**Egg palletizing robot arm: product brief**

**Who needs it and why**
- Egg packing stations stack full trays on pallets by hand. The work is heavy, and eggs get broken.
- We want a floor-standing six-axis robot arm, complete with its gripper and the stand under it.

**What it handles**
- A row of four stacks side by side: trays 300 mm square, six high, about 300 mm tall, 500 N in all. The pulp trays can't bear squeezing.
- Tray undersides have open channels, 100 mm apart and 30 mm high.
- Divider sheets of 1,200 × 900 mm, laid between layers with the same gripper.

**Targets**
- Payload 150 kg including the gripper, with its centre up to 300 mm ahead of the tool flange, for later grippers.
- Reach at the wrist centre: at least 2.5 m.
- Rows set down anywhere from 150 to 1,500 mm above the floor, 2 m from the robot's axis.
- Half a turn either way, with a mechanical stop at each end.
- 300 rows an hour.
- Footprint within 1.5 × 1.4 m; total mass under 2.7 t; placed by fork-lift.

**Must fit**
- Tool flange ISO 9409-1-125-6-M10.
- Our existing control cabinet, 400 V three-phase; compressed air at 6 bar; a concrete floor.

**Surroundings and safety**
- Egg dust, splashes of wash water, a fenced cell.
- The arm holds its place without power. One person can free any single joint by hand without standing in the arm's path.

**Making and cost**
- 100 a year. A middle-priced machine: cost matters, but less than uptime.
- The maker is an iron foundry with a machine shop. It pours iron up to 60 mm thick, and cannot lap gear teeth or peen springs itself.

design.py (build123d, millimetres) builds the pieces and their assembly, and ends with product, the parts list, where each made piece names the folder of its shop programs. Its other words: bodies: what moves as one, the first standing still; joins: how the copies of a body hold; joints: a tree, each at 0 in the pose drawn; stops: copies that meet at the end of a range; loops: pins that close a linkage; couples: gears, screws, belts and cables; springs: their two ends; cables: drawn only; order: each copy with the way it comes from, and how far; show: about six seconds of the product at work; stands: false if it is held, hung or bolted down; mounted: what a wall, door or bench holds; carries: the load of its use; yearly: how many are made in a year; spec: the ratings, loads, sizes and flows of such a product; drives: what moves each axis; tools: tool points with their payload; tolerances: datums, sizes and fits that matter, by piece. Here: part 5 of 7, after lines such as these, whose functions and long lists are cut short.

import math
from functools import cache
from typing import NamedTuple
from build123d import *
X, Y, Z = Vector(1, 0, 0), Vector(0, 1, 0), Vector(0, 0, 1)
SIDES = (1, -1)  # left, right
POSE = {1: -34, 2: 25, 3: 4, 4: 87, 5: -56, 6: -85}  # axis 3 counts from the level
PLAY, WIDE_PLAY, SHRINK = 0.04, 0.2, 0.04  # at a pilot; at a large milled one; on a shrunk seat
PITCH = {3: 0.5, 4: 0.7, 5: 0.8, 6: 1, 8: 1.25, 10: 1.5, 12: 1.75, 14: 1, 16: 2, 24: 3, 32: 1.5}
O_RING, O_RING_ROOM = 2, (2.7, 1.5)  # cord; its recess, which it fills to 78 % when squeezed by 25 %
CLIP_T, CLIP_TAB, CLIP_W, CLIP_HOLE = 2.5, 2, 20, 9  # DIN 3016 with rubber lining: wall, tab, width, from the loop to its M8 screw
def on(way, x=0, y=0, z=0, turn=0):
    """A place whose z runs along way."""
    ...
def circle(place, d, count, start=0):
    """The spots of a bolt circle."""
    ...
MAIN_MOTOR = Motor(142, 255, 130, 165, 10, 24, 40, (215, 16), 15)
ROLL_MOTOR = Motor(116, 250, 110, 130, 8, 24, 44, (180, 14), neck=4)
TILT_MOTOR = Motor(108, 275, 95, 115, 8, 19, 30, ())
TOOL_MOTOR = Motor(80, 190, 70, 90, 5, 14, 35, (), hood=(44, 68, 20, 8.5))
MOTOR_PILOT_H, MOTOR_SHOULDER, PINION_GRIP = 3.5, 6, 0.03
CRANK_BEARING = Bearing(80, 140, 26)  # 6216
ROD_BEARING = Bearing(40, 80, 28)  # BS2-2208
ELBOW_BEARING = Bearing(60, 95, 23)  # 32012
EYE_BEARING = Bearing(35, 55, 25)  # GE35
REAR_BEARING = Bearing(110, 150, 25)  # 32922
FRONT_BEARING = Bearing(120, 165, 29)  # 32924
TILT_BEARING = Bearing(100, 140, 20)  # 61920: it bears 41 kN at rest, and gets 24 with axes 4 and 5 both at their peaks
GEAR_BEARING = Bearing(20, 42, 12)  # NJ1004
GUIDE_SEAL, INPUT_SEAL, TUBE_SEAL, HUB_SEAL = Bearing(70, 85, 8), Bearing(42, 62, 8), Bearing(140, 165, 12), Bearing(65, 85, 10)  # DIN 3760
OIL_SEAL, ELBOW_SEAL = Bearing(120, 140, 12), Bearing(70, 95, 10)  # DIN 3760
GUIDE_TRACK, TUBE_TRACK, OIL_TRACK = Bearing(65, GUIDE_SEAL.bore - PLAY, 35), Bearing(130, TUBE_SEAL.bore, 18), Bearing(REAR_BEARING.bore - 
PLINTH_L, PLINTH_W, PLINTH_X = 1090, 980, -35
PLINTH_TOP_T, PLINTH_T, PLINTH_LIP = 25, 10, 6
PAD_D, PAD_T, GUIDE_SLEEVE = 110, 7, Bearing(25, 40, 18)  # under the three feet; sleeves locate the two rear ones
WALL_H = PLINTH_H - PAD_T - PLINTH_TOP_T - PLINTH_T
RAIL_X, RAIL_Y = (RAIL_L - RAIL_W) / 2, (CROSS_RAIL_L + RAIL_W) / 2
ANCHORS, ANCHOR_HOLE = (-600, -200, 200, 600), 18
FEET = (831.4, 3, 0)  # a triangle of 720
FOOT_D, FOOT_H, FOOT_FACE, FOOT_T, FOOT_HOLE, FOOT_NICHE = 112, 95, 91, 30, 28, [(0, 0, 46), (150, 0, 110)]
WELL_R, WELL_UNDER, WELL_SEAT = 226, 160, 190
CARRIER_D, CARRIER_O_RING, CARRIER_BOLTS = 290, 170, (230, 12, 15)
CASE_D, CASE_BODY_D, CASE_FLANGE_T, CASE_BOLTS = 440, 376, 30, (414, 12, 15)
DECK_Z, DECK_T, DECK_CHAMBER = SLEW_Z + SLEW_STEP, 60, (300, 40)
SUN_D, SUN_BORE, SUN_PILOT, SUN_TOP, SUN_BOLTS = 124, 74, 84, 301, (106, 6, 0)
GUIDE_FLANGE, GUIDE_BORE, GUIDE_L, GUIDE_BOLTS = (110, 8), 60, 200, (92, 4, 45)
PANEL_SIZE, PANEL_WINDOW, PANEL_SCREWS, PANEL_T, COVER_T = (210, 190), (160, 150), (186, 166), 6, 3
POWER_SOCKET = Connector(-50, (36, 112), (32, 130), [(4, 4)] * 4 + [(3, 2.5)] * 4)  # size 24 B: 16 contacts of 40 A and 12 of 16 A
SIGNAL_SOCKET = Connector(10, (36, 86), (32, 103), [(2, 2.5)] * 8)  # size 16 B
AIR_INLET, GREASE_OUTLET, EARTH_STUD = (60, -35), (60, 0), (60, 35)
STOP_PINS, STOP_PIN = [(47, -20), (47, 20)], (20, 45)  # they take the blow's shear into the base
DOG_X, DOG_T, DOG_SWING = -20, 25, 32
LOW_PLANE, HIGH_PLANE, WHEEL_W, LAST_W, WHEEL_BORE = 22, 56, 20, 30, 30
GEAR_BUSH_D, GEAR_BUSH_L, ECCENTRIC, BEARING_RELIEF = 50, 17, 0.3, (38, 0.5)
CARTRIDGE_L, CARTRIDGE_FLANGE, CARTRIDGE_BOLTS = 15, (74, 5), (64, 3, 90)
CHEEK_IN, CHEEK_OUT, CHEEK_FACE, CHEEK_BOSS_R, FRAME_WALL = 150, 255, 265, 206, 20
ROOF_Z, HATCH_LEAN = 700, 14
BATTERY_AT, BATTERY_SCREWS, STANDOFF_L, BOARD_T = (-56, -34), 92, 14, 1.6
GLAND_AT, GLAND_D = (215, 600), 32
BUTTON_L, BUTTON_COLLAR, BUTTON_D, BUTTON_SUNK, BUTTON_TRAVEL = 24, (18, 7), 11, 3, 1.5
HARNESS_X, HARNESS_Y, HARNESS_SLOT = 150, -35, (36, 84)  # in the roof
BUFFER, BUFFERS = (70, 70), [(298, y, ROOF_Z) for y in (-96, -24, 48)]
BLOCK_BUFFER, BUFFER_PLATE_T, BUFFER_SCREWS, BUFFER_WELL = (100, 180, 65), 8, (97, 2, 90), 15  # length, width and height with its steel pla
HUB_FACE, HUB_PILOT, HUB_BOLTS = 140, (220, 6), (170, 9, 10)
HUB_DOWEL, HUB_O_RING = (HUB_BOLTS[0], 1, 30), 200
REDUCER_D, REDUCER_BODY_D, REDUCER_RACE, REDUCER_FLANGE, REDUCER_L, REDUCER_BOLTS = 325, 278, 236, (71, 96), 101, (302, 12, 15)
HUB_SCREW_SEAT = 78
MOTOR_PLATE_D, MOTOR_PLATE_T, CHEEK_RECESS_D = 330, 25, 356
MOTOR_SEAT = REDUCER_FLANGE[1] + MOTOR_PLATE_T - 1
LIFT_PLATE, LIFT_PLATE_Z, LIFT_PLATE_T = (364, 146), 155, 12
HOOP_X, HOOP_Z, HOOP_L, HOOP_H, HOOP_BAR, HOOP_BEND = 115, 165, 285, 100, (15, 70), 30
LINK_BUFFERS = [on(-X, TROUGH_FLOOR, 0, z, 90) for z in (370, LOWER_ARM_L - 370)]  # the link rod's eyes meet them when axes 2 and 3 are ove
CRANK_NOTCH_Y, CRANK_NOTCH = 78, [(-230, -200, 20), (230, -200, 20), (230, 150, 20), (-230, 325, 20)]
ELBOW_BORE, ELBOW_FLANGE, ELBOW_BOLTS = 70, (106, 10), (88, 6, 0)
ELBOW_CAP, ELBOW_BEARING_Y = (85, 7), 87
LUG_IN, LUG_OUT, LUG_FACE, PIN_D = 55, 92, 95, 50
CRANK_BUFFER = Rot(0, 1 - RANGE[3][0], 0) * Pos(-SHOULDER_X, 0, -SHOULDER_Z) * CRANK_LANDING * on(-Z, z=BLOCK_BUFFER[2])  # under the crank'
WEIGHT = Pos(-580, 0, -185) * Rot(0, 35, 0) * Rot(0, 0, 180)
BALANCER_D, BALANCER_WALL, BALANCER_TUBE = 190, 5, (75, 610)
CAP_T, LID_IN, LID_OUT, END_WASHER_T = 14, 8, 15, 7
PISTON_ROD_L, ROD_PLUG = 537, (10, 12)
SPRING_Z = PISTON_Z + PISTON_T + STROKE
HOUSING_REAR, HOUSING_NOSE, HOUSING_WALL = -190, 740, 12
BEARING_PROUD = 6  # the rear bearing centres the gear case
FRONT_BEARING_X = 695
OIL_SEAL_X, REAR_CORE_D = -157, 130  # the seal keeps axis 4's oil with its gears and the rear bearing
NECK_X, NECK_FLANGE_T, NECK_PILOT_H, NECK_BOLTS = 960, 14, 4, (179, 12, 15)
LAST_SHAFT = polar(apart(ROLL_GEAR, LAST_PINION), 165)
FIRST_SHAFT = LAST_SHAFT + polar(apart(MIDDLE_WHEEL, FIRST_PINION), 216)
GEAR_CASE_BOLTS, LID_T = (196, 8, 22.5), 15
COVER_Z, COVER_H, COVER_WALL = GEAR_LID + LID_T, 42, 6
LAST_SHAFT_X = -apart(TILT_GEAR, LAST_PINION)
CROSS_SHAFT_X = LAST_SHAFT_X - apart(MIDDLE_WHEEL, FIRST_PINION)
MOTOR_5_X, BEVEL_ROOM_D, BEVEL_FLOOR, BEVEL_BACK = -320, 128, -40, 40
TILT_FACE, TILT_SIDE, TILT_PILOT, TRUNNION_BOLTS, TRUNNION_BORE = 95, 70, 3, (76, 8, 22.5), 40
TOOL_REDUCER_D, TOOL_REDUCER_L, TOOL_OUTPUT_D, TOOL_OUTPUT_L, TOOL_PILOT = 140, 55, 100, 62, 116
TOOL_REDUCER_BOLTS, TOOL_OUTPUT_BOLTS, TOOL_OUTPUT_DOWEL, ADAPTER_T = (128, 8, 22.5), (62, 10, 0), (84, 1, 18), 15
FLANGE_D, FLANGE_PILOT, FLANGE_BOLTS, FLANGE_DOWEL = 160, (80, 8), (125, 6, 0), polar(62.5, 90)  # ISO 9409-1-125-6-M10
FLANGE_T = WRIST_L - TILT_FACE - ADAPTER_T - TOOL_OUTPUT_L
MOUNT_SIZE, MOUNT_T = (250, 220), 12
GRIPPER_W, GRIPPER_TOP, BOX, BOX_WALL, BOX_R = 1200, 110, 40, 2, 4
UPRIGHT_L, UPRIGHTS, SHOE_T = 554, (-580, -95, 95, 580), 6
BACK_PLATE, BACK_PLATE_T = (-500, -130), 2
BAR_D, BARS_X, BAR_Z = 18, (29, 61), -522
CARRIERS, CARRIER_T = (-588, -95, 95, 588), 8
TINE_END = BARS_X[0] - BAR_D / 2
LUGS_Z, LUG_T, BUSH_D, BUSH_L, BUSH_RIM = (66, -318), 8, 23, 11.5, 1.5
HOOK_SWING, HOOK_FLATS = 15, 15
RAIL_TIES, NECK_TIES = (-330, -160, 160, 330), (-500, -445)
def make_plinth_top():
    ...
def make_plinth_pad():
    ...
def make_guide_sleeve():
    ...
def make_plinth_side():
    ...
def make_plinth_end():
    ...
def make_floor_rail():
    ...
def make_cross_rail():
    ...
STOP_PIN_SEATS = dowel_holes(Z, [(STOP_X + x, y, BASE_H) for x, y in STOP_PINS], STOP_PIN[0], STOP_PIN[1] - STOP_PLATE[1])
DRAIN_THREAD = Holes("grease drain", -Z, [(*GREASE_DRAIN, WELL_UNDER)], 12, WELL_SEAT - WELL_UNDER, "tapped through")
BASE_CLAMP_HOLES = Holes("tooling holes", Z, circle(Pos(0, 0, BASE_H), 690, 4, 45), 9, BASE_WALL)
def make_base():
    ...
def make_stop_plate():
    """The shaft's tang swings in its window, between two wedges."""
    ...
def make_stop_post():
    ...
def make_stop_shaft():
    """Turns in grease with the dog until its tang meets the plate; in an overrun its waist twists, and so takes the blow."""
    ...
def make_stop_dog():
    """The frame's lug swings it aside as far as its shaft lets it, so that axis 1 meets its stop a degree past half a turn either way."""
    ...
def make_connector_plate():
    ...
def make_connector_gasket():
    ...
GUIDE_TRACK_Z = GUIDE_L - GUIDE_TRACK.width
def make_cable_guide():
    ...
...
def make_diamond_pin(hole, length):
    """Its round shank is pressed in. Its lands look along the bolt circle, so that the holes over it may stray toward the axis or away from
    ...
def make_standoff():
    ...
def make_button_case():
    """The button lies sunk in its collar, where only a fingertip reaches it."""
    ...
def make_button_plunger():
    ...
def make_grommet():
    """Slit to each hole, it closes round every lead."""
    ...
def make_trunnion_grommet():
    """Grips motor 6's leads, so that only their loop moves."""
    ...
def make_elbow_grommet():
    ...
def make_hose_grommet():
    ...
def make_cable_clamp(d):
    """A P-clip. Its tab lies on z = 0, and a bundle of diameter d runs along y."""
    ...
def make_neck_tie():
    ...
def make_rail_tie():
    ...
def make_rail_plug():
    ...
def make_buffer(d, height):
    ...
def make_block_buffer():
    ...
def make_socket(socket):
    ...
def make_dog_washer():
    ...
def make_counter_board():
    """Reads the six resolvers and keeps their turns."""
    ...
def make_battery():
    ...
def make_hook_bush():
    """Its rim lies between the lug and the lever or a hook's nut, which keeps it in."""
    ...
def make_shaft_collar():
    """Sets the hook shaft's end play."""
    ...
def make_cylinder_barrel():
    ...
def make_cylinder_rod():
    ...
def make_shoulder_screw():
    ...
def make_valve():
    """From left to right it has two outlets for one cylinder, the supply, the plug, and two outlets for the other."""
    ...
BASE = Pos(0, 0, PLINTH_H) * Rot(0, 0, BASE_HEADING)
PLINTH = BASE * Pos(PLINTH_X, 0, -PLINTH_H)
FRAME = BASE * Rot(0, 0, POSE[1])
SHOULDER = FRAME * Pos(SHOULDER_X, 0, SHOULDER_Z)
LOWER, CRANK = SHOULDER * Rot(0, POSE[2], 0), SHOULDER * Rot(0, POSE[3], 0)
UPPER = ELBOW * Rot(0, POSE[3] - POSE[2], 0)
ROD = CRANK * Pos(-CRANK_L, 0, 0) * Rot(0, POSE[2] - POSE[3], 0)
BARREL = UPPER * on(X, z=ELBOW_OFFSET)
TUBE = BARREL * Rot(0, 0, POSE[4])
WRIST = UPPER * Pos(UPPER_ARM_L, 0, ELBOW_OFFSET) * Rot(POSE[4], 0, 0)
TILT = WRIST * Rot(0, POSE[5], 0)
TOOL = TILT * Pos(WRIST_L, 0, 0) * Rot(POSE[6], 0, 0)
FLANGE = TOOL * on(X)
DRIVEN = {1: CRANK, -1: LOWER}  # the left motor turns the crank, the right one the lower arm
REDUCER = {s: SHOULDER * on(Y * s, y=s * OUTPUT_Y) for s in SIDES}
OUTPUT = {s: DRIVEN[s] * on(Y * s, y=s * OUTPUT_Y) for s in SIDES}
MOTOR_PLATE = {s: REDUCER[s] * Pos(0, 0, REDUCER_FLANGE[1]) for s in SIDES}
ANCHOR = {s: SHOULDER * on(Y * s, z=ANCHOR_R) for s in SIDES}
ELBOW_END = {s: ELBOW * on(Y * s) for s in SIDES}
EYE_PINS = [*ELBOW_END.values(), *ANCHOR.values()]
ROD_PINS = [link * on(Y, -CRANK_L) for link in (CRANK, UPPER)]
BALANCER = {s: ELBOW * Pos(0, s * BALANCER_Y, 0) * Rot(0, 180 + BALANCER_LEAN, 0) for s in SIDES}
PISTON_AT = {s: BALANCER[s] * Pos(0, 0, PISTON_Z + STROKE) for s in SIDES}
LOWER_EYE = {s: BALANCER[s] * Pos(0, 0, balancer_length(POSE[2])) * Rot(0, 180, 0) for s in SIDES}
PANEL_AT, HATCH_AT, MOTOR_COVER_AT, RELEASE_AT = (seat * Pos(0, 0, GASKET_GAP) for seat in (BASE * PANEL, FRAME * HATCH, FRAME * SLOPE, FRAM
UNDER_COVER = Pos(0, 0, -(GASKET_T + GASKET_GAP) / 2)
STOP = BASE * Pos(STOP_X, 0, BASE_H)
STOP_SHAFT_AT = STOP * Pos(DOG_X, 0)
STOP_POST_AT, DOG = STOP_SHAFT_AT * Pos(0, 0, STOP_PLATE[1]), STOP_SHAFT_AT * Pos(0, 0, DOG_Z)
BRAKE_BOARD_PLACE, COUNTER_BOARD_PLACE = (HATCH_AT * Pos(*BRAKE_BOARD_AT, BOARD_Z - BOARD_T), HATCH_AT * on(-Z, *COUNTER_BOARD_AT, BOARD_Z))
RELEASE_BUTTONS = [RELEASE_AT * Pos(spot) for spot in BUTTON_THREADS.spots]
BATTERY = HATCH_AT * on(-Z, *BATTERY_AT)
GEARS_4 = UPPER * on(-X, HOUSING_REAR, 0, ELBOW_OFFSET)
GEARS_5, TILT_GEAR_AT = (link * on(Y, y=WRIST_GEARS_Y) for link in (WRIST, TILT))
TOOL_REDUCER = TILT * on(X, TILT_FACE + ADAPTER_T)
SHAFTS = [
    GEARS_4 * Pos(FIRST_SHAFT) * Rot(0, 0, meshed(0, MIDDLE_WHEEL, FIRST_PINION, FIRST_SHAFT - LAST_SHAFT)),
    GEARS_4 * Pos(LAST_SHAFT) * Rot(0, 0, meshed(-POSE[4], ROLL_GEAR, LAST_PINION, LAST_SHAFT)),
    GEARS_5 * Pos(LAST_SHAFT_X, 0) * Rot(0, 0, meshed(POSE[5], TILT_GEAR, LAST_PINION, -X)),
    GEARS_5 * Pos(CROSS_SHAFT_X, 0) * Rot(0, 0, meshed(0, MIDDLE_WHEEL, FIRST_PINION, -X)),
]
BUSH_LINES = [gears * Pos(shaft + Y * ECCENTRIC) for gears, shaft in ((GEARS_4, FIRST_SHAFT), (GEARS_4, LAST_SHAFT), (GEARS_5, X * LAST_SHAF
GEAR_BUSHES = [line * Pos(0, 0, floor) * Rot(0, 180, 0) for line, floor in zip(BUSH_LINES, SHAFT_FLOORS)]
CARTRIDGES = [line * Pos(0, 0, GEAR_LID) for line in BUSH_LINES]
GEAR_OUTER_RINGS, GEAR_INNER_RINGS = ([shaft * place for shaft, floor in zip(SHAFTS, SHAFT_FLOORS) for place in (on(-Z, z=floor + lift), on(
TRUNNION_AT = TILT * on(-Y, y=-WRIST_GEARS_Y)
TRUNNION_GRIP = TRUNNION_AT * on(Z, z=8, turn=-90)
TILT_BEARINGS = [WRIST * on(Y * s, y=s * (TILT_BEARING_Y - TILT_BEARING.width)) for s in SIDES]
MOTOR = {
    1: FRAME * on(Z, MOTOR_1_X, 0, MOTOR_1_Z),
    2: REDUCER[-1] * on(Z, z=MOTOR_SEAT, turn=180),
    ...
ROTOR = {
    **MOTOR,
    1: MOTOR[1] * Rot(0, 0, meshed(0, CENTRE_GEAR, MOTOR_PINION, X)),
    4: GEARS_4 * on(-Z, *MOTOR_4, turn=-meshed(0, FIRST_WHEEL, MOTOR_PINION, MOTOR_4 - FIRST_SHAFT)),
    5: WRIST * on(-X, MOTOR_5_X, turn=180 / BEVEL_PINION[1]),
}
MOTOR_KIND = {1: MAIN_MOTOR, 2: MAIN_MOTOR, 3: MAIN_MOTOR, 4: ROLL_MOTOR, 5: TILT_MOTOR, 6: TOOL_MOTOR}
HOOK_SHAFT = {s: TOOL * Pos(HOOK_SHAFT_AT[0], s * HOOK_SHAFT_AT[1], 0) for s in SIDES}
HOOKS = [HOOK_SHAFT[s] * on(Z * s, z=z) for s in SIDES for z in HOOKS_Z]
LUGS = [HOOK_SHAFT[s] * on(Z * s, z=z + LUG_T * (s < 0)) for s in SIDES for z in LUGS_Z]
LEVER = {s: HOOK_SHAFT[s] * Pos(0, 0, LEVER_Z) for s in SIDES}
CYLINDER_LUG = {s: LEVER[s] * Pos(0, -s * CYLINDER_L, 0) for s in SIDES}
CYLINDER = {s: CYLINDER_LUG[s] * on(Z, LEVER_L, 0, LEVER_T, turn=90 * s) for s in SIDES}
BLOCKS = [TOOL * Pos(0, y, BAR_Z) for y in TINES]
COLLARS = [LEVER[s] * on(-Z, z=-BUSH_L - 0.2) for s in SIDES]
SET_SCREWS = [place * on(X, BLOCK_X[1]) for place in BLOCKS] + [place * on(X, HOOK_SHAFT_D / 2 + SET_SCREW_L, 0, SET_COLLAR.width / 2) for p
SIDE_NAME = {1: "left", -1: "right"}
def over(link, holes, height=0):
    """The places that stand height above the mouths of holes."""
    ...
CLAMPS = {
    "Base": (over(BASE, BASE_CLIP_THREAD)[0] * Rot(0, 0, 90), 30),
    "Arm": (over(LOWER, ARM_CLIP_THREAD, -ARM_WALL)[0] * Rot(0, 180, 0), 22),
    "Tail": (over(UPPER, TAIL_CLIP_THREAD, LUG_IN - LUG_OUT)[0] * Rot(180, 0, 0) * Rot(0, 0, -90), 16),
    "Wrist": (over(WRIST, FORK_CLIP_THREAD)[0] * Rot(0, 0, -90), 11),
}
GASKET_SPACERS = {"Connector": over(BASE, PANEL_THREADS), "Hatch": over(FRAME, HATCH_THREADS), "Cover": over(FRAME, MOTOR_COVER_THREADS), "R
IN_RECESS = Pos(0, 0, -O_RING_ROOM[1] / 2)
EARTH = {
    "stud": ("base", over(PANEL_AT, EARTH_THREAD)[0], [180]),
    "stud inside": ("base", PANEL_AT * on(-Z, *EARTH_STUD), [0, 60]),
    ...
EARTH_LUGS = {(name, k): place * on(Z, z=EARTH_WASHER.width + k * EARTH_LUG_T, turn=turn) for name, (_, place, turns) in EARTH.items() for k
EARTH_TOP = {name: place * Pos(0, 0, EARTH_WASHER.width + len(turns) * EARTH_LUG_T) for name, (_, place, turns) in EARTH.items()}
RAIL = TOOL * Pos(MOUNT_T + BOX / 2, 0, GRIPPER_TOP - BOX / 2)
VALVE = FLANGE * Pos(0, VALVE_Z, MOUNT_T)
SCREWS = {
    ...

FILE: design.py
    "gear case": ("upper arm", 8, 25, over(UPPER, GEAR_CASE_THREADS, 8)),
    "gear lid": ("upper arm", 6, 20, over(GEARS_4, LID_THREADS, LID_T - 7)),
    "gear lid cartridges": ("upper arm", 4, 12, over(GEARS_4, LID_CARTRIDGE_CUTS[-1], CARTRIDGE_FLANGE[1])),
    "rear cover": ("upper arm", 6, 45, over(GEARS_4, COVER_THREADS, COVER_H - 6)),
    "roll gear": ("wrist", 8, 40, over(TUBE, TUBE_REAR_THREADS, ROLL_GEAR_HOLES.depth - ROLL_GEAR_HOLES.sink[1])),
    "extender": ("wrist", 12, 40, over(TUBE, TUBE_FRONT_THREADS, EXTENDER_HOLES.depth)),
    "neck": ("wrist", 8, 30, over(TUBE, EXTENDER_THREADS, NECK_FLANGE_T)),
    "fork": ("wrist", 8, 30, over(WRIST, FORK_THREADS, NECK_FLANGE_T)),
    "gear cover": ("wrist", 5, 20, over(WRIST, GEAR_COVER_THREADS, 10)),
    "gear cover cartridges": ("wrist", 4, 12, over(WRIST, COVER_CARTRIDGE_CUTS[-1], CARTRIDGE_FLANGE[1])),
    "cable cover": ("wrist", 5, 16, over(WRIST, CABLE_COVER_THREADS, 5)),
    "tilt gear": ("tilt", 10, 70, over(TILT, TRUNNION_THREADS[1], TILT_GEAR_HOLES.depth - TILT_GEAR_HOLES.sink[1])),
    "cable trunnion": ("tilt", 10, 40, over(TILT, TRUNNION_THREADS[-1], TRUNNION_HOLES.depth - TRUNNION_HOLES.sink[1])),
    "reducer 6": ("tilt", 6, 70, over(TILT, TOOL_REDUCER_THREADS, ADAPTER_T + TOOL_REDUCER_L - 12)),
    "tool flange": ("tool", 8, 20, over(FLANGE * Pos(0, 0, -FLANGE_T - TOOL_OUTPUT_L), TOOL_OUTPUT_THREADS, FLANGE_T - FLANGE_PILOT[1] - 9)),
    "gripper": ("tool", 10, 25, over(FLANGE, TOOL_THREADS, MOUNT_T)),
    "valve": ("tool", 4, 30, over(FLANGE, VALVE_THREADS, 20)),
}
for s, side in SIDE_NAME.items():
    SCREWS |= {
        f"{side} hub": ("crank" if s > 0 else "lower arm", 16, 100, over(DRIVEN[s], hub_cuts(s)[1], HUB_SCREW_SEAT)),
        f"{side} reducer": ("frame", 12, 60, over(FRAME, REDUCER_THREADS[s], REDUCER_FLANGE[1] - REDUCER_FLANGE[0] + MOTOR_PLATE_T - 13)),
        f"{side} motor": ("frame", 10, 25, over(MOTOR_PLATE[s], PLATE_MOTOR_THREADS, MAIN_MOTOR.flange)),
        f"{side} bracket": ("frame", 10, 30, over(FRAME, LIFT_THREADS[s], LIFT_PLATE_T)),
        f"{side} elbow shaft": ("lower arm", 8, 25, over(LOWER, ELBOW_THREADS[s], ELBOW_FLANGE[1])),
        f"{side} upper washer": ("lower arm", 16, 30, [ELBOW_END[s] * Pos(0, 0, EYE_OUT + END_WASHER_T)]),
        f"{side} lower washer": ("frame", 16, 100, [ANCHOR[s] * Pos(0, 0, EYE_OUT + END_WASHER_T)]),
        f"{side} upper eye": (f"{side} balancer", 12, 30, over(BALANCER[s], EYE_CUTS[1], CAP_T)),
        f"{side} jacking holes": (f"{side} balancer", 10, 12, over(BALANCER[s], JACKING_THREADS)),
        f"{side} lower eye": (f"{side} piston", 12, 35, over(LOWER_EYE[s], EYE_CUTS[1], sum(ROD_PLUG))),
    }
OIL_PLUGS = [*(p for s in SIDES for p in over(MOTOR_PLATE[s], PLATE_OIL_THREADS)), *over(FRAME * Pos(0, 0, DECK_Z), DECK_OIL_THREADS), *over(GEARS_4, CASE_OIL_THREADS), *over(WRIST, WRIST_OIL_THREAD), *over(WRIST, CABLE_COVER_PLUG), *over(UPPER, INSPECTION_THREAD)]


def dowels(link, holes, length):
    return [place * make_dowel(holes.d, length) for place in over(link, holes, -holes.depth)]


def diamond_pin(link, hole, length):
    """Clocks a joint whose pilot lies on an axis through the link's origin."""
    spot = Vector(hole.spots[0])
    return link * Plane(spot, x_dir=spot - hole.way * spot.dot(hole.way), z_dir=hole.way).location * make_diamond_pin(hole, length)


def screws(size, length):
    return [place * make_screw(size, length) for _, *kind, places in SCREWS.values() if kind == [size, length] for place in places]


if __name__ == "__main__":
    assembly = Compound(
        children=[
            PLINTH * Pos(0, 0, PLINTH_T + WALL_H) * make_plinth_top(),  # Plinth top-1
            *[BASE * Pos(spot) * make_plinth_pad() for spot in circle(Pos(0, 0, -PAD_T), *FEET)],  # Plinth pad
            *[BASE * Pos(spot) * make_guide_sleeve() for spot in circle(Pos(0, 0, -PAD_T), *FEET)[1:]],  # Guide sleeve
            *[PLINTH * on(Y * -s, 0, s * (PLINTH_W / 2 - PLINTH_LIP), PLINTH_T + WALL_H / 2) * make_plinth_side() for s in SIDES],  # Plinth side
            *[PLINTH * on(X * -s, s * (PLINTH_L / 2 - PLINTH_LIP), 0, PLINTH_T + WALL_H / 2) * make_plinth_end() for s in SIDES],  # Plinth end
            *[PLINTH * Pos(0, s * RAIL_Y) * make_floor_rail() for s in SIDES],  # Floor rail
            *[PLINTH * Pos(s * RAIL_X, 0) * Rot(0, 0, 90) * make_cross_rail() for s in SIDES],  # Cross rail
            *[PLINTH * Pos(s * x, s * y, PLINTH_T) * make_floor_anchor() for s in SIDES for x, y in [(RAIL_X, 0), *((x, RAIL_Y) for x in ANCHORS)]],  # Floor anchor
            BASE * make_base(),  # Base-1
            *[BASE * Pos(spot) * make_foot_washer() for spot in circle(Pos(0, 0, FOOT_FACE), *FEET)],  # Foot washer
            *[BASE * Pos(spot) * make_foot_bolt() for spot in circle(Pos(0, 0, FOOT_FACE + 4), *FEET)],  # Foot bolt
            PANEL_AT * make_connector_plate(),  # Connector plate-1
            PANEL_AT * UNDER_COVER * make_connector_gasket(),  # Connector gasket-1
            *[place * make_gasket_spacer() for places in GASKET_SPACERS.values() for place in places],  # Gasket spacer
            PANEL_AT * Pos(POWER_SOCKET.x, 0, PANEL_T) * make_socket(POWER_SOCKET),  # Power socket-1
            PANEL_AT * Pos(SIGNAL_SOCKET.x, 0, PANEL_T) * make_socket(SIGNAL_SOCKET),  # Signal socket-1
            PANEL_AT * Pos(*AIR_INLET, PANEL_T) * make_air_inlet(),  # Air inlet-1
            PANEL_AT * Pos(*GREASE_OUTLET, PANEL_T) * make_grease_outlet(),  # Grease outlet-1
            over(BASE, DRAIN_THREAD)[0] * make_drain_fitting(),  # Drain fitting-1
            *[place * make_hole_plug() for place in over(BASE, BASE_CLAMP_HOLES)],  # Hole plug
            *[place * make_earth_washer() for _, place, _ in EARTH.values()],  # Earth washer
            *[place * make_earth_lug() for place in EARTH_LUGS.values()],  # Earth lug
            EARTH_TOP["stud inside"] * make_earth_nut(),  # Earth nut-1
            CLAMPS["Base"][0] * make_cable_clamp(CLAMPS["Base"][1]),  # Base cable clamp-1
            CLAMPS["Arm"][0] * make_cable_clamp(CLAMPS["Arm"][1]),  # Arm cable clamp-1
            CLAMPS["Tail"][0] * make_cable_clamp(CLAMPS["Tail"][1]),  # Tail cable clamp-1
            CLAMPS["Wrist"][0] * make_cable_clamp(CLAMPS["Wrist"][1]),  # Wrist cable clamp-1
            BASE * on(-Z, z=WELL_UNDER) * IN_RECESS * make_o_ring(GUIDE_SEAL.bore),  # Guide O-ring-1
            BASE * Pos(0, 0, WELL_SEAT) * IN_RECESS * make_o_ring(CARRIER_O_RING),  # Carrier O-ring-1
            FRAME * on(-Z, z=DECK_Z) * IN_RECESS * make_o_ring(CASE_BODY_D),  # Deck O-ring-1
            *[MOTOR_PLATE[s] * on(-Z) * IN_RECESS * make_o_ring(REDUCER_BODY_D) for s in SIDES],  # Shoulder O-ring
            *[OUTPUT[s] * on(-Z) * IN_RECESS * make_o_ring(HUB_O_RING) for s in SIDES],  # Hub O-ring
            MOTOR[1] * IN_RECESS * make_o_ring(MAIN_MOTOR.pilot),  # Axis 1 O-ring-1
            MOTOR[4] * IN_RECESS * make_o_ring(ROLL_MOTOR.pilot),  # Axis 4 O-ring-1
            MOTOR[5] * IN_RECESS * make_o_ring(TILT_MOTOR.pilot),  # Axis 5 O-ring-1
            STOP * make_stop_plate(),  # Stop plate-1
            STOP_POST_AT * make_stop_post(),  # Stop post-1
            STOP_SHAFT_AT * make_stop_shaft(),  # Stop shaft-1
            DOG * make_stop_dog(),  # Stop dog-1
            DOG * Pos(0, 0, DOG_T) * make_dog_washer(),  # Dog washer-1
            *dowels(BASE, STOP_PIN_SEATS._replace(d=STOP_PIN[0] + SHRINK / 2), STOP_PIN[1]),  # Stop pin
            BASE * Pos(0, 0, WELL_UNDER) * make_cable_guide(),  # Cable guide-1
            BASE * Pos(0, 0, WELL_UNDER + GUIDE_TRACK_Z) * make_seal_track(GUIDE_TRACK),  # Guide seal track-1
            BASE * Pos(0, 0, WELL_UNDER - GUIDE_FLANGE[1] - COVER_T) * make_guide_ring(),  # Guide ring-1
            BASE * make_slewing_outer_ring(),  # Slewing bearing outer ring-1
            FRAME * make_slewing_inner_ring(),  # Slewing bearing inner ring-1
            BASE * make_slewing_reducer_carrier(),  # Slewing reducer carrier-1
            FRAME * make_slewing_reducer_case(),  # Slewing reducer case-1
            FRAME * make_slewing_reducer_input(),  # Slewing reducer input-1
            FRAME * Pos(0, 0, SUN_TOP) * make_centre_gear(),  # Centre gear-1
            FRAME * Pos(0, 0, DECK_Z) * make_motor_deck(),  # Motor deck-1
            FRAME * Pos(0, 0, DECK_Z + DECK_T) * make_deck_shim(),  # Deck shim-1
            FRAME * Pos(0, 0, DECK_Z + DECK_CHAMBER[1]) * make_shaft_seal(GUIDE_SEAL),  # Guide seal-1
            *[ROTOR[axis] * Pos(0, 0, -MOTOR_KIND[axis].neck) * make_motor_pinion() for axis in (1, 4)],  # Motor pinion
            *[MOTOR[axis] * make_stator(MAIN_MOTOR) for axis in (1, 2, 3)],  # Main motor stator
            *[ROTOR[axis] * make_rotor(MAIN_MOTOR) for axis in (1, 2, 3)],  # Main motor rotor
            *[MOTOR[axis] * make_brake(MAIN_MOTOR) for axis in (1, 2, 3)],  # Main motor brake
            *[MOTOR[axis] * make_resolver(MAIN_MOTOR) for axis in (1, 2, 3)],  # Main motor resolver
            FRAME * make_turning_frame(),  # Turning frame-1
            HATCH_AT * make_hatch(),  # Hatch-1
            HATCH_AT * UNDER_COVER * make_hatch_gasket(),  # Hatch gasket-1
            RELEASE_AT * make_release_panel(),  # Release panel-1
            RELEASE_AT * UNDER_COVER * make_release_gasket(),  # Release gasket-1
            MOTOR_COVER_AT * make_motor_cover(),  # Motor cover-1
            MOTOR_COVER_AT * UNDER_COVER * make_cover_gasket(),  # Cover gasket-1
            *[HATCH_AT * on(-Z, *spot) * make_standoff() for spot in STANDOFFS],  # Standoff
            BRAKE_BOARD_PLACE * make_brake_board(),  # Brake board-1
            COUNTER_BOARD_PLACE * make_counter_board(),  # Measurement board-1
            BATTERY * make_battery(),  # Battery-1
            *[place * make_buffer(*BUFFER) for holes in BUFFER_THREADS for place in over(FRAME, holes)],  # Buffer
            CRANK * CRANK_BUFFER * make_block_buffer(),  # Crank buffer-1
            *[LOWER * place * make_block_buffer() for place in LINK_BUFFERS],  # Link buffer
            *[place * make_button_case() for place in RELEASE_BUTTONS],  # Release button case
            *[place * make_button_plunger() for place in RELEASE_BUTTONS],  # Release button
            FRAME * Pos(HARNESS_X, HARNESS_Y, ROOF_Z) * make_grommet(),  # Grommet-1
            *[FRAME * on(Y * s, GLAND_AT[0], s * CHEEK_OUT, GLAND_AT[1]) * make_cable_gland() for s in SIDES],  # Cable gland
            *[REDUCER[s] * make_shoulder_reducer_case() for s in SIDES],  # Shoulder reducer case
            *[OUTPUT[s] * make_shoulder_reducer_output() for s in SIDES],  # Shoulder reducer output
            *[diamond_pin(DRIVEN[s], hub_cuts(s)[2], 24) for s in SIDES],  # Hub dowel
            *[ROTOR[axis] * Pos(0, 0, -MOTOR_SEAT) * make_shoulder_reducer_input() for axis in (3, 2)],  # Shoulder reducer input
            *[MOTOR_PLATE[s] * make_motor_plate() for s in SIDES],  # Motor plate
            *[MOTOR_PLATE[s] * Pos(0, 0, PLATE_RECESS) * make_shaft_seal(INPUT_SEAL) for s in SIDES],  # Input seal
            *[place * make_oil_plug() for place in OIL_PLUGS],  # Oil plug
            *[SHOULDER * on(Y * s, 0, s * CHEEK_FACE, LIFT_PLATE_Z, turn=90 + 90 * s) * make_lifting_plate() for s in SIDES],  # Lifting plate
            *[SHOULDER * on(Y * s, x * HOOP_X, s * (CHEEK_FACE + LIFT_PLATE_T), HOOP_Z) * make_lifting_hoop() for s in SIDES for x in SIDES],  # Lifting hoop
            LOWER * make_lower_arm(),  # Lower arm-1
            CRANK * make_crank(),  # Crank-1
            CRANK * on(Y) * make_crank_journal(),  # Crank journal-1
            CRANK * on(-Y, y=CRANK_NOTCH_Y) * make_inner_ring(CRANK_BEARING),  # Crank bearing inner ring-1
            LOWER * on(-Y, y=CRANK_NOTCH_Y) * make_outer_ring(CRANK_BEARING),  # Crank bearing outer ring-1
            CRANK * WEIGHT * make_counterweight(),  # Counterweight-1
            CRANK * WEIGHT * make_counterweight_slab(),  # Counterweight slab-1
            ROD * make_link_rod(),  # Link rod-1
            *[place * make_rod_pin() for place in ROD_PINS],  # Rod pin
            *[place * make_pin_sleeve() for place in ROD_PINS],  # Pin sleeve
            *[place * Pos(0, 0, -ROD_BEARING.width / 2) * make_inner_ring(ROD_BEARING) for place in ROD_PINS],  # Rod bearing inner ring
            *[place * Pos(0, 0, -ROD_BEARING.width / 2) * make_outer_ring(ROD_BEARING) for place in ROD_PINS],  # Rod bearing outer ring
            *[place * Pos(0, 0, ROD_BEARING.width / 2) * make_circlip() for place in ROD_PINS],  # Circlip
            *[ELBOW_END[s] * make_elbow_shaft() for s in SIDES],  # Elbow shaft
            *[ELBOW_END[s] * on(-Z, z=ELBOW_BEARING_Y) * make_inner_ring(ELBOW_BEARING) for s in SIDES],  # Elbow bearing inner ring
            *[ELBOW_END[s] * on(-Z, z=ELBOW_BEARING_Y) * make_outer_ring(ELBOW_BEARING) for s in SIDES],  # Elbow bearing outer ring
            *[ELBOW_END[s] * on(Z, z=HUB_FACE, turn=turn) * make_elbow_shim() for s in SIDES for turn in (0, 180)],  # Elbow shim
            *[ELBOW_END[s] * Pos(0, 0, ELBOW_BEARING_Y) * make_shaft_seal(ELBOW_SEAL) for s in SIDES],  # Elbow shield
            *[ELBOW_END[s] * Pos(0, 0, LUG_IN + 1) * make_elbow_cap() for s in SIDES],  # Elbow cap
            *[over(UPPER, way)[0] * make_elbow_grommet() for way in CABLE_WAYS],  # Elbow grommet
            *[place * make_hose_grommet() for place in over(UPPER, HOSE_EYES)],  # Hose grommet
            *[ANCHOR[s] * make_anchor_pin() for s in SIDES],  # Anchor pin
            *[place * Pos(0, 0, EYE_OUT) * make_end_washer() for place in EYE_PINS],  # End washer
            *[place * Pos(0, 0, EYE_IN) * make_inner_ring(EYE_BEARING) for place in EYE_PINS],  # Eye bearing inner ring
            *[place * Pos(0, 0, EYE_IN) * make_outer_ring(EYE_BEARING) for place in EYE_PINS],  # Eye bearing outer ring
            *[end[s] * make_balancer_eye() for end in (BALANCER, LOWER_EYE) for s in SIDES],  # Balancer eye
            *[BALANCER[s] * make_balancer_cap() for s in SIDES],  # Balancer cap
            *[BALANCER[s] * make_balancer_tube() for s in SIDES],  # Balancer tube
            *[BALANCER[s] * Pos(0, 0, BALANCER_TUBE[1]) * make_balancer_lid() for s in SIDES],  # Balancer end
            *[BALANCER[s] * on(-Z, z=BALANCER_TUBE[1] + LID_OUT) * make_rod_bush() for s in SIDES],  # Rod bush
            *[BALANCER[s] * Pos(0, 0, SPRING_Z) * make_outer_spring() for s in SIDES],  # Outer spring
            *[BALANCER[s] * Pos(0, 0, SPRING_Z) * make_inner_spring() for s in SIDES],  # Inner spring
            *[PISTON_AT[s] * make_piston() for s in SIDES],  # Piston
            *[PISTON_AT[s] * make_piston_guide() for s in SIDES],  # Piston guide
            *[PISTON_AT[s] * Pos(0, 0, 8) * make_piston_rod() for s in SIDES],  # Piston rod
            *[PISTON_AT[s] * Pos(0, 0, 8 + PISTON_ROD_L) * make_piston_plug() for s in SIDES],  # Piston plug
            UPPER * make_upper_arm_housing(),  # Upper arm housing-1
            TUBE * make_arm_tube(),  # Arm tube-1
            TUBE * on(-Z, z=OIL_TRACK_X) * make_seal_track(OIL_TRACK),  # Oil seal track-1
            TUBE * on(-Z, z=TUBE_TRACK_X) * make_seal_track(TUBE_TRACK),  # Tube seal track-1
            BARREL * Pos(0, 0, HOUSING_REAR - BEARING_PROUD) * make_inner_ring(REAR_BEARING),  # Rear bearing inner ring-1
            BARREL * Pos(0, 0, HOUSING_REAR - BEARING_PROUD) * make_outer_ring(REAR_BEARING),  # Rear bearing outer ring-1
            BARREL * Pos(0, 0, FRONT_BEARING_X) * make_inner_ring(FRONT_BEARING),  # Front bearing inner ring-1
            BARREL * Pos(0, 0, FRONT_BEARING_X) * make_outer_ring(FRONT_BEARING),  # Front bearing outer ring-1
            BARREL * Pos(0, 0, HOUSING_NOSE - TUBE_SEAL.width) * make_shaft_seal(TUBE_SEAL),  # Tube seal-1
            BARREL * on(Z, z=OIL_SEAL_X - OIL_SEAL.width) * make_shaft_seal(OIL_SEAL),  # Oil seal-1

            *[diamond_pin(link, hole, 16) for link, hole in zip((TUBE, TUBE, TUBE, WRIST), (*TUBE_DOWELS, EXTENDER_DOWELS[1], FORK_DOWEL))],  # Tube dowel
            GEARS_4 * make_gear_case(),  # Gear case-1
            GEARS_4 * make_gear_lid(),  # Gear lid-1
            GEARS_4 * Pos(0, 0, COVER_Z - HUB_SEAL.width) * make_shaft_seal(HUB_SEAL),  # Hub seal-1
            GEARS_4 * make_rear_cover(),  # Rear cover-1
            GEARS_4 * Rot(0, 0, -POSE[4]) * make_roll_gear(),  # Roll gear-1
            GEARS_4 * Pos(0, 0, BEARING_PROUD) * make_tube_shim(),  # Tube shim-1
            SHAFTS[0] * make_first_shaft(),  # First pinion shaft-1
            GEARS_4 * Pos(FIRST_SHAFT + Z * LOW_PLANE) * make_first_wheel(),  # First gear wheel-1
            *[shaft * make_last_shaft() for shaft in SHAFTS[1:3]],  # Last pinion shaft
            *[place * Pos(0, 0, HIGH_PLANE) * make_middle_wheel() for place in (GEARS_4 * Pos(LAST_SHAFT), GEARS_5 * Pos(LAST_SHAFT_X, 0))],  # Middle gear wheel
            *[place * make_gear_bearing_inner_ring() for place in GEAR_INNER_RINGS],  # Gear bearing inner ring
            *[place * make_gear_bearing_outer_ring() for place in GEAR_OUTER_RINGS],  # Gear bearing outer ring
            *[place * make_eccentric_bush() for place in GEAR_BUSHES],  # Eccentric bush
            *[place * make_eccentric_cartridge() for place in CARTRIDGES],  # Eccentric cartridge
            *[place * Pos(0, 0, CARTRIDGE_L) * IN_RECESS * make_o_ring(GEAR_BUSH_D) for place in CARTRIDGES],  # Cartridge O-ring
            *[line * make_setting_rod(SETTING_ROD) for line in BUSH_LINES[:3]],  # Setting rod
            BUSH_LINES[3] * make_setting_rod(CROSS_SETTING_ROD),  # Cross setting rod-1
            *[place * Pos(0, -ECCENTRIC, GEAR_BEARING.width) * make_gear_shim() for place in CARTRIDGES],  # Gear shim
            *[place * make_dowel(6, 16) for place in over(GEARS_4, GEAR_CASE_CUTS[-1], -10) + over(WRIST, FORK_CUTS[-1], -10)],  # Lid dowel
            MOTOR[4] * make_stator(ROLL_MOTOR),  # Roll motor stator-1
            ROTOR[4] * make_rotor(ROLL_MOTOR),  # Roll motor rotor-1
            MOTOR[4] * make_brake(ROLL_MOTOR),  # Roll motor brake-1
            MOTOR[4] * make_resolver(ROLL_MOTOR),  # Roll motor resolver-1
            TUBE * make_arm_extender(),  # Arm extender-1
            TUBE * make_wrist_neck(),  # Wrist neck-1
            TUBE * PLUG_PLATE * make_wrist_plug_plate(),  # Wrist plug plate-1
            *[place * make_wrist_coupler() for place in over(TUBE * PLUG_PLATE, COUPLER_THREADS)],  # Wrist coupler
            *[WRIST * on(X, x, turn=90) * make_neck_tie() for x in NECK_TIES],  # Neck cable tie
            WRIST * make_wrist_fork(),  # Wrist fork-1
            WRIST * make_wrist_gear_cover(),  # Wrist gear cover-1
            WRIST * make_wrist_cable_cover(),  # Wrist cable cover-1
            MOTOR[5] * make_stator(TILT_MOTOR),  # Tilt motor stator-1
            ROTOR[5] * make_rotor(TILT_MOTOR),  # Tilt motor rotor-1
            MOTOR[5] * make_brake(TILT_MOTOR),  # Tilt motor brake-1
            MOTOR[5] * make_resolver(TILT_MOTOR),  # Tilt motor resolver-1
            ROTOR[5] * Pos(0, 0, MOTOR_5_X - CROSS_SHAFT_X) * make_bevel_pinion(),  # Bevel pinion-1
            WRIST * on(Y, CROSS_SHAFT_X) * make_bevel_wheel(),  # Bevel gear-1
            ROTOR[5] * on(-Z, z=-MOTOR_SHOULDER) * make_bevel_pinion_shim(),  # Bevel pinion shim-1
            WRIST * on(Y, CROSS_SHAFT_X, BEVEL_BACK) * make_bevel_gear_shim(),  # Bevel gear shim-1
            SHAFTS[3] * make_cross_shaft(),  # Cross pinion shaft-1
            TILT_GEAR_AT * make_tilt_gear(),  # Tilt gear-1
            *dowels(TILT, TILT_DOWELS, 24),  # Tilt dowel
            TRUNNION_AT * make_cable_trunnion(),  # Cable trunnion-1
            TRUNNION_AT * Pos(0, 0, TRUNNION_FOOT) * make_tilt_shim(),  # Tilt shim-1
            TRUNNION_GRIP * make_trunnion_grommet(),  # Trunnion grommet-1
            *[place * make_inner_ring(TILT_BEARING) for place in TILT_BEARINGS],  # Tilt bearing inner ring
            *[place * make_outer_ring(TILT_BEARING) for place in TILT_BEARINGS],  # Tilt bearing outer ring
            TILT * make_tilt_housing(),  # Tilt housing-1
            TILT * on(X, TILT_FACE) * make_motor_adapter(),  # Motor adapter-1
            diamond_pin(TILT, TOOL_REDUCER_DOWEL, 35),  # Adapter dowel-1
            MOTOR[6] * make_stator(TOOL_MOTOR),  # Tool motor stator-1
            ROTOR[6] * make_rotor(TOOL_MOTOR),  # Tool motor rotor-1
            MOTOR[6] * make_brake(TOOL_MOTOR),  # Tool motor brake-1
            MOTOR[6] * make_resolver(TOOL_MOTOR),  # Tool motor resolver-1
            TOOL_REDUCER * make_tool_reducer_case(),  # Tool reducer case-1
            TOOL_REDUCER * Rot(0, 0, POSE[6]) * make_tool_reducer_output(),  # Tool reducer output-1
            ROTOR[6] * make_tool_reducer_input(),  # Tool reducer input-1
            FLANGE * make_tool_flange(),  # Tool flange-1
            diamond_pin(FLANGE, OUTPUT_DOWEL, 16),  # Flange dowel-1
            FLANGE * Pos(FLANGE_DOWEL - Z * 12) * make_dowel(10, 24),  # Tool dowel-1
            FLANGE * make_centring_ring(),  # Centring ring-1
            FLANGE * make_mounting_plate(),  # Mounting plate-1
            RAIL * on(Y, y=-GRIPPER_W / 2) * make_top_rail(),  # Top rail-1
            *[RAIL * on(Y * s, y=s * GRIPPER_W / 2) * make_rail_plug() for s in SIDES],  # Rail plug
            *[RAIL * on(Y, y=y) * make_rail_tie() for y in RAIL_TIES],  # Rail cable tie
            *[TOOL * Pos(MOUNT_T + BOX / 2, y, UPRIGHT_FOOT) * make_upright() for y in UPRIGHTS],  # Upright
            *[TOOL * Pos(0, y, UPRIGHT_FOOT - SHOE_T) * make_upright_shoe() for y in UPRIGHTS],  # Upright shoe
            TOOL * on(-X, MOUNT_T, 0, sum(BACK_PLATE) / 2) * make_back_plate(),  # Back plate-1
            *[TOOL * on(-Y, 0, y + CARRIER_T / 2, BAR_Z) * make_bar_carrier() for y in CARRIERS],  # Bar carrier
            *[TOOL * on(Y, x, -GRIPPER_W / 2, BAR_Z) * make_tine_bar() for x in BARS_X],  # Tine bar
            *[place * make_tine_block() for place in BLOCKS],  # Tine block
            *[place * on(-X, TINE_END) * make_tine() for place in BLOCKS],  # Tine
            *[place * make_set_screw() for place in SET_SCREWS],  # Set screw
            *[place * make_shaft_lug() for place in LUGS],  # Shaft lug
            *[HOOK_SHAFT[s] * place * make_hook_bush() for s in SIDES for place in (on(Z, z=LUGS_Z[0] + LUG_T), on(-Z, z=LUGS_Z[1]))],  # Hook bush
            *[HOOK_SHAFT[s] * make_hook_shaft() for s in SIDES],  # Hook shaft
            *[LEVER[s] * make_hook_lever() for s in SIDES],  # Hook lever
            *[place * make_hook() for place in HOOKS],  # Divider hook
            *[place * on(X, HOOK_FLATS / 2) * make_hook_nut() for place in HOOKS],  # Hook nut
            *[place * on(-X, -HOOK_FLATS / 2) * make_hook_lock_nut() for place in HOOKS],  # Hook lock nut
            *[place * make_shaft_collar() for place in COLLARS],  # Shaft collar
            *[CYLINDER_LUG[s] * make_cylinder_lug() for s in SIDES],  # Cylinder lug
            *[CYLINDER[s] * make_cylinder_barrel() for s in SIDES],  # Cylinder barrel
            *[CYLINDER[s] * make_cylinder_rod() for s in SIDES],  # Cylinder rod
            *[over(lug[s], PIVOT_THREAD)[0] * make_shoulder_screw() for lug in (CYLINDER_LUG, LEVER) for s in SIDES],  # Shoulder screw
            VALVE * make_valve(),  # Valve-1
            *screws(3, 5),  # Screw M3x5
            *screws(3, 8),  # Screw M3x8
            *screws(4, 10),  # Screw M4x10
            *screws(4, 12),  # Screw M4x12
            *screws(4, 30),  # Screw M4x30
            *screws(5, 16),  # Screw M5x16
            *screws(5, 20),  # Screw M5x20
            *screws(5, 25),  # Screw M5x25
            *screws(6, 12),  # Screw M6x12
            *screws(6, 16),  # Screw M6x16
            *screws(6, 20),  # Screw M6x20
            *screws(6, 45),  # Screw M6x45
            *screws(6, 70),  # Screw M6x70
            *screws(8, 12),  # Screw M8x12
            *screws(8, 20),  # Screw M8x20
            *screws(8, 25),  # Screw M8x25
            *screws(8, 30),  # Screw M8x30
            *screws(8, 40),  # Screw M8x40
            *screws(10, 12),  # Screw M10x12
            *screws(10, 25),  # Screw M10x25
            *screws(10, 30),  # Screw M10x30
            *screws(10, 40),  # Screw M10x40
            *screws(10, 70),  # Screw M10x70
            *screws(12, 30),  # Screw M12x30
            *screws(12, 35),  # Screw M12x35
            *screws(12, 40),  # Screw M12x40
            *screws(12, 45),  # Screw M12x45
            *screws(12, 55),  # Screw M12x55
            *screws(12, 60),  # Screw M12x60
            *screws(12, 70),  # Screw M12x70
            *screws(12, 110),  # Screw M12x110
            *screws(16, 25),  # Screw M16x25
            *screws(16, 30),  # Screw M16x30
            *screws(16, 55),  # Screw M16x55
            *screws(16, 60),  # Screw M16x60
            *screws(16, 100),  # Screw M16x100
        ]
    )


# ================================================================ the product


def n(piece, first=1, last=None):
    """The names of a piece's copies from first to last."""
    return [f"{piece}-{k}" for k in range(first, (last or first) + 1)]


def one(*pieces, k=1):
    return [f"{piece}-{k}" for piece in pieces]


def screws_of(held):
    """The names of the screws that hold something."""
    kind, before = SCREWS[held][1:3], list(SCREWS)[: list(SCREWS).index(held)]
    first = sum(len(SCREWS[other][3]) for other in before if SCREWS[other][1:3] == kind)
    return n("Screw M%dx%d" % kind, first + 1, first + len(SCREWS[held][3]))


def spacers_of(cover):
    covers = [name for name, places in GASKET_SPACERS.items() for _ in places]
    return [f"Gasket spacer-{k}" for k, name in enumerate(covers, 1) if name == cover]


def earth_parts(point):
    """The names of an earth point's washer and lugs."""
    return n("Earth washer", list(EARTH).index(point) + 1) + [f"Earth lug-{k}" for k, (name, _) in enumerate(EARTH_LUGS, 1) if name == point]


def threads(holes):
    return [{"male": False, "d": holes.d, "pitch": PITCH[holes.d], "from": Vector(spot), "to": Vector(spot) - holes.way * holes.depth} for spot in holes.spots]


def stud(d, length, pitch=None):
    return [{"male": True, "d": d, "pitch": pitch or PITCH[d], "from": [0, 0, 0], "to": [0, 0, -length]}]


def made(material, finish, *pieces):
    return {piece: {"folder": piece.lower().replace(" ", "_"), "material": material, "finish": finish} for piece in pieces}


def bought(name, grams, finish="steel", material="steel", **more):
    return {"bought": name, "grams": grams, "finish": finish, "material": material, **more}


def bearing(piece, name, grams, inner=0.4):
    return {f"{piece} inner ring": bought(name, round(inner * grams)), f"{piece} outer ring": bought(name, round((1 - inner) * grams))}


def motor(piece, name, kg, rpm=3000):
    shares = {"stator": (660, ORANGE), "rotor": (230, "steel"), "brake": (95, "blackened steel"), "resolver": (15, "copper")}
    return {f"{piece} {part}": bought(f"AC servo motor {name}, {rpm} rpm, with 24 V brake, resolver and thermistor", round(share * kg), finish) for part, (share, finish) in shares.items()}


def seal(b):
    return bought("radial shaft seal DIN 3760 %d x %d x %d" % b, round(0.6 * b.outside), "black rubber", "rubber NBR")


def block_buffer(shore):
    return bought("polyurethane block buffer %d x %d x %d, %d Shore A, bonded to a steel plate" % (*BLOCK_BUFFER, shore), 2350, "#c8551e plastic", "TPU")


def o_ring(bore):
    return {"bought": f"ORING {bore}x{O_RING}", "material": "rubber NBR"}


ORANGE, OLIVE = "#e0501a paint", "#3c3626 paint"
PIECES = {
    **made("mild steel S235", "zinc steel", "Plinth top", "Plinth side", "Plinth end", "Floor rail", "Cross rail", "Plinth pad"),
    **made("ductile iron", ORANGE, "Base", "Turning frame", "Lower arm", "Crank", "Link rod", "Upper arm housing", "Tilt housing"),
    **made("cast iron", ORANGE, "Gear case", "Motor deck", "Counterweight", "Counterweight slab"),
    **made("aluminium A356", ORANGE, "Rear cover", "Wrist fork"),
    **made("aluminium 6061-T6", ORANGE, "Gear lid", "Wrist gear cover", "Wrist cable cover"),
    **made("mild steel S235", ORANGE, "Connector plate", "Guide ring", "Hatch", "Motor cover", "Release panel", "Wrist plug plate"),
    **made("structural steel S355", OLIVE, "Stop post"),
    **made("wear steel 450 HB", OLIVE, "Stop plate", "Stop dog"),
    **made("structural steel S355", ORANGE, "Lifting plate", "Lifting hoop", "Motor plate", "Balancer eye", "Balancer cap", "Balancer tube", "Balancer end", "Arm extender", "Wrist neck", "Motor adapter"),
    **made("structural steel S355", "chrome", "Piston", "Piston rod", "Piston plug"),
    **made("structural steel S355", "blackened steel", "Arm tube"),
    **made("alloy steel 42CrMo4", ORANGE, "Elbow shaft", "Anchor pin", "End washer", "Rod pin", "Pin sleeve", "Eccentric cartridge"),
    **made("alloy steel 42CrMo4", "blackened steel", "Crank journal", "Cable trunnion", "Tool flange", "Eccentric bush", "Stop shaft"),
    **made("case-hardening steel 16MnCr5", "steel", "Centre gear", "Motor pinion", "Roll gear", "Tilt gear", "First pinion shaft", "Last pinion shaft", "Cross pinion shaft", "First gear wheel", "Middle gear wheel"),
    **made("spring steel", "black paint", "Outer spring", "Inner spring"),
    **made("bearing steel 100Cr6", "steel", "Guide seal track", "Oil seal track", "Tube seal track"),
    **made("phosphor bronze", "bronze", "Rod bush", "Piston guide"),
    **made("acetal (POM)", "black plastic", "Cable guide"),
    **made("foam", "black rubber", "Connector gasket", "Hatch gasket", "Cover gasket", "Release gasket"),
    **made("FR4", "green plastic", "Brake board"),
    **made("stainless steel 304", "stainless steel", "Centring ring", "Mounting plate", "Top rail", "Upright", "Back plate", "Bar carrier", "Tine bar", "Tine block", "Tine", "Shaft lug", "Hook shaft", "Hook lever", "Divider hook", "Cylinder lug", "Upright shoe"),
    **made("stainless steel 304", "stainless steel", "Deck shim", "Elbow shim", "Tube shim", "Gear shim", "Tilt shim", "Bevel pinion shim", "Guide sleeve", "Setting rod", "Cross setting rod"),
    **motor("Main motor", "400 V 6 kW 19 Nm (50 peak)", 22),
    **motor("Roll motor", "400 V 2.1 kW 13.5 Nm (36 peak)", 14, 1500),
    **motor("Tilt motor", "400 V 2 kW 13 Nm (36 peak), on leads with keyed M12 plugs", 11, 1500),
    **motor("Tool motor", "400 V 1.5 kW 4.8 Nm (13 peak), on leads with keyed M12 plugs", 5),
    "Slewing bearing outer ring": bought("crossed roller bearing 446 x 586 x 50, sealed", 19000, ORANGE, threads=threads(SLEW_RING_THREADS)),
    "Slewing bearing inner ring": bought("crossed roller bearing 446 x 586 x 50, sealed", 18000),
    # The main reducers have the gearing of size 320, in flanges that their maker supplies to the sizes drawn here, as for any robot builder
    "Slewing reducer case": bought("hollow cycloidal reducer size 320, 35.6:1, flanges to order", 30000),
    "Slewing reducer carrier": bought("hollow cycloidal reducer size 320, 35.6:1, flanges to order", 46500, threads=threads(CARRIER_THREADS)),
    "Slewing reducer input": bought("hollow cycloidal reducer size 320, 35.6:1, flanges to order", 3400, threads=threads(SUN_THREADS)),
    "Shoulder reducer case": bought("cycloidal reducer size 320, 201:1, flanges to order", 15500),
    "Shoulder reducer output": bought("cycloidal reducer size 320, 201:1, flanges to order", 28000),
    "Shoulder reducer input": bought("cycloidal reducer size 320, 201:1, flanges to order", 800),
    "Tool reducer case": bought("cycloidal bearing reducer size 140, 87:1", 2900, ORANGE),
    "Tool reducer output": bought("cycloidal bearing reducer size 140, 87:1", 3400, threads=threads(TOOL_OUTPUT_THREADS)),
    "Tool reducer input": bought("cycloidal bearing reducer size 140, 87:1", 140),
    **bearing("Crank bearing", "ball bearing 6216-2RS C3 80 x 140 x 26", 1450),
    **bearing("Rod bearing", "sealed spherical roller bearing BS2-2208 40 x 80 x 28", 570),
    **bearing("Elbow bearing", "tapered roller bearing 32012 60 x 95 x 23", 590),
    **bearing("Eye bearing", "spherical plain bearing GE35-2RS 35 x 55 x 25", 230),
    **bearing("Rear bearing", "tapered roller bearing 32922 110 x 150 x 25", 1250),
    **bearing("Front bearing", "tapered roller bearing 32924 120 x 165 x 29", 1800),
    **bearing("Tilt bearing", "ball bearing 61920-2RS C3 100 x 140 x 20", 830),
    **bearing("Gear bearing", "cylindrical roller bearing NJ1004 20 x 42 x 12", 70, 0.28),
    "Circlip": bought("internal circlip DIN 472 80 x 2.5", 22, "blackened steel", "spring steel", flexible=True),
    # Axis 4's gears run in 2 litres of oil, all else in grease. The flat faces of the gear case, its lid, the roll and tilt gears and the wrist's gear cover get flange sealant.
    "Guide seal": seal(GUIDE_SEAL),
    "Input seal": seal(INPUT_SEAL),
    "Tube seal": seal(TUBE_SEAL),
    "Hub seal": seal(HUB_SEAL),
    "Oil seal": seal(OIL_SEAL),
    "Guide O-ring": o_ring(GUIDE_SEAL.bore),
    "Carrier O-ring": o_ring(CARRIER_O_RING),
    "Deck O-ring": o_ring(CASE_BODY_D),
    "Shoulder O-ring": o_ring(REDUCER_BODY_D),
    "Hub O-ring": o_ring(HUB_O_RING),
    "Cartridge O-ring": o_ring(GEAR_BUSH_D),
    **{f"Axis {axis} O-ring": o_ring(MOTOR_KIND[axis].pilot) for axis in (1, 4, 5)},
    "Elbow shield": seal(ELBOW_SEAL),
    "Elbow cap": bought("rubber-coated sealing end cap 85 x 7", 38, "black rubber", "rubber NBR"),
    "Floor anchor": bought("bonded floor anchor M16 with nut", 90, "zinc steel"),
    "Foot bolt": {"bought": "ISO4017 M24x130"},
    "Foot washer": {"bought": "ISO7089 M24"},
    "Power socket": bought("heavy-duty panel connector 24 B with gasket, motor and brake inserts 500 V, 16 x 40 A and 12 x 16 A and earth, keyed", 450, "grey paint", "aluminium"),
    "Signal socket": bought("heavy-duty panel connector 16 B with gasket, signal insert 50 V, 16 x 10 A, keyed", 280, "grey paint", "aluminium"),
    "Air inlet": bought("bulkhead push-in air fitting M14 x 1 for 6 mm hose", 30, "brass", "brass", threads=stud(14, 20)),
    "Earth lug": bought("crimped ring terminal M6 for 6 mm2", 3, "zinc steel", "copper"),
    "Earth washer": bought("toothed contact washer M6, 6.4 x 14 x 1.2", 1, "zinc steel", "spring steel"),
    "Earth nut": {"bought": "ISO7040 M6"},
    "Drain fitting": bought("hose fitting M12 for 8 mm hose", 25, "brass", "brass", threads=stud(12, 10)),
    "Grease outlet": bought("bulkhead hose fitting M14 x 1 for 8 mm hose, with sealing cap", 40, "brass", "brass", threads=stud(14, 20)),
    "Wrist coupler": bought("keyed M12 bulkhead connector, coded for its lead, to 630 V 16 A", 25, "zinc steel", "brass", threads=stud(14, 18)),
    "Hole plug": bought("blanking plug for a 9 mm hole", 1, ORANGE, "rubber EPDM"),
    "Gasket spacer": bought("spacer ring 6.4 x 10 x 4", 1.5, "stainless steel", "stainless steel"),
    "Dog washer": bought("large washer ISO 7094 17.5 x 56 x 5", 87, "blackened steel"),
    "Stop pin": bought("hardened dowel pin ISO 8734 20 m6 x 45", 111),
    "Standoff": {"bought": f"STANDOFF M3x{STANDOFF_L}"},
    "Measurement board": bought("serial measurement board for six resolvers, 24 V 5 W", 110, "green plastic", "FR4"),
    "Battery": bought("NiCd backup battery pack 7.2 V with fuse, lead and plug, in its holder", 260, "black plastic", "ABS"),
    "Release button case": bought("sealed momentary push button switch M14 x 1, 30 V 3 A, with return spring and guard collar", 9, "black plastic", "PA6", threads=stud(BUTTON_THREADS.d, BUTTON_L)),
    "Release button": bought("sealed momentary push button switch M14 x 1, 30 V 3 A, with return spring and guard collar", 1, "black plastic", "PA6"),
    "Grommet": bought("split sealing grommet 36 x 84 for twelve cables", 70, "black rubber", "rubber NBR"),
    "Trunnion grommet": bought("split sealing grommet 40 for three cables", 20, "black rubber", "rubber NBR"),
    "Elbow grommet": bought("split cable grommet 24 x 28", 8, "black rubber", "rubber NBR"),
    "Hose grommet": bought("cable grommet 7 x 9", 1, "black rubber", "rubber NBR"),
    **{f"{name} cable clamp": bought(f"rubber-lined cable clamp DIN 3016 {d} x {CLIP_W}", d, "zinc steel") for name, (_, d) in CLAMPS.items()},
    "Neck cable tie": bought("cable tie 8 x 600", 7, "black plastic", "PA6", flexible=True),
    "Rail cable tie": bought("cable tie 8 x 220", 3, "black plastic", "PA6", flexible=True),
    "Rail plug": bought("ribbed plug for 40 x 40 x 2 tube", 12, "black plastic", "HDPE"),
    "Buffer": bought("polyurethane buffer %d x %d, 92 Shore A, with M10 stud" % BUFFER, 400, "#c8551e plastic", "TPU", threads=stud(10, 12)),
    "Crank buffer": block_buffer(75),
    "Link buffer": block_buffer(92),
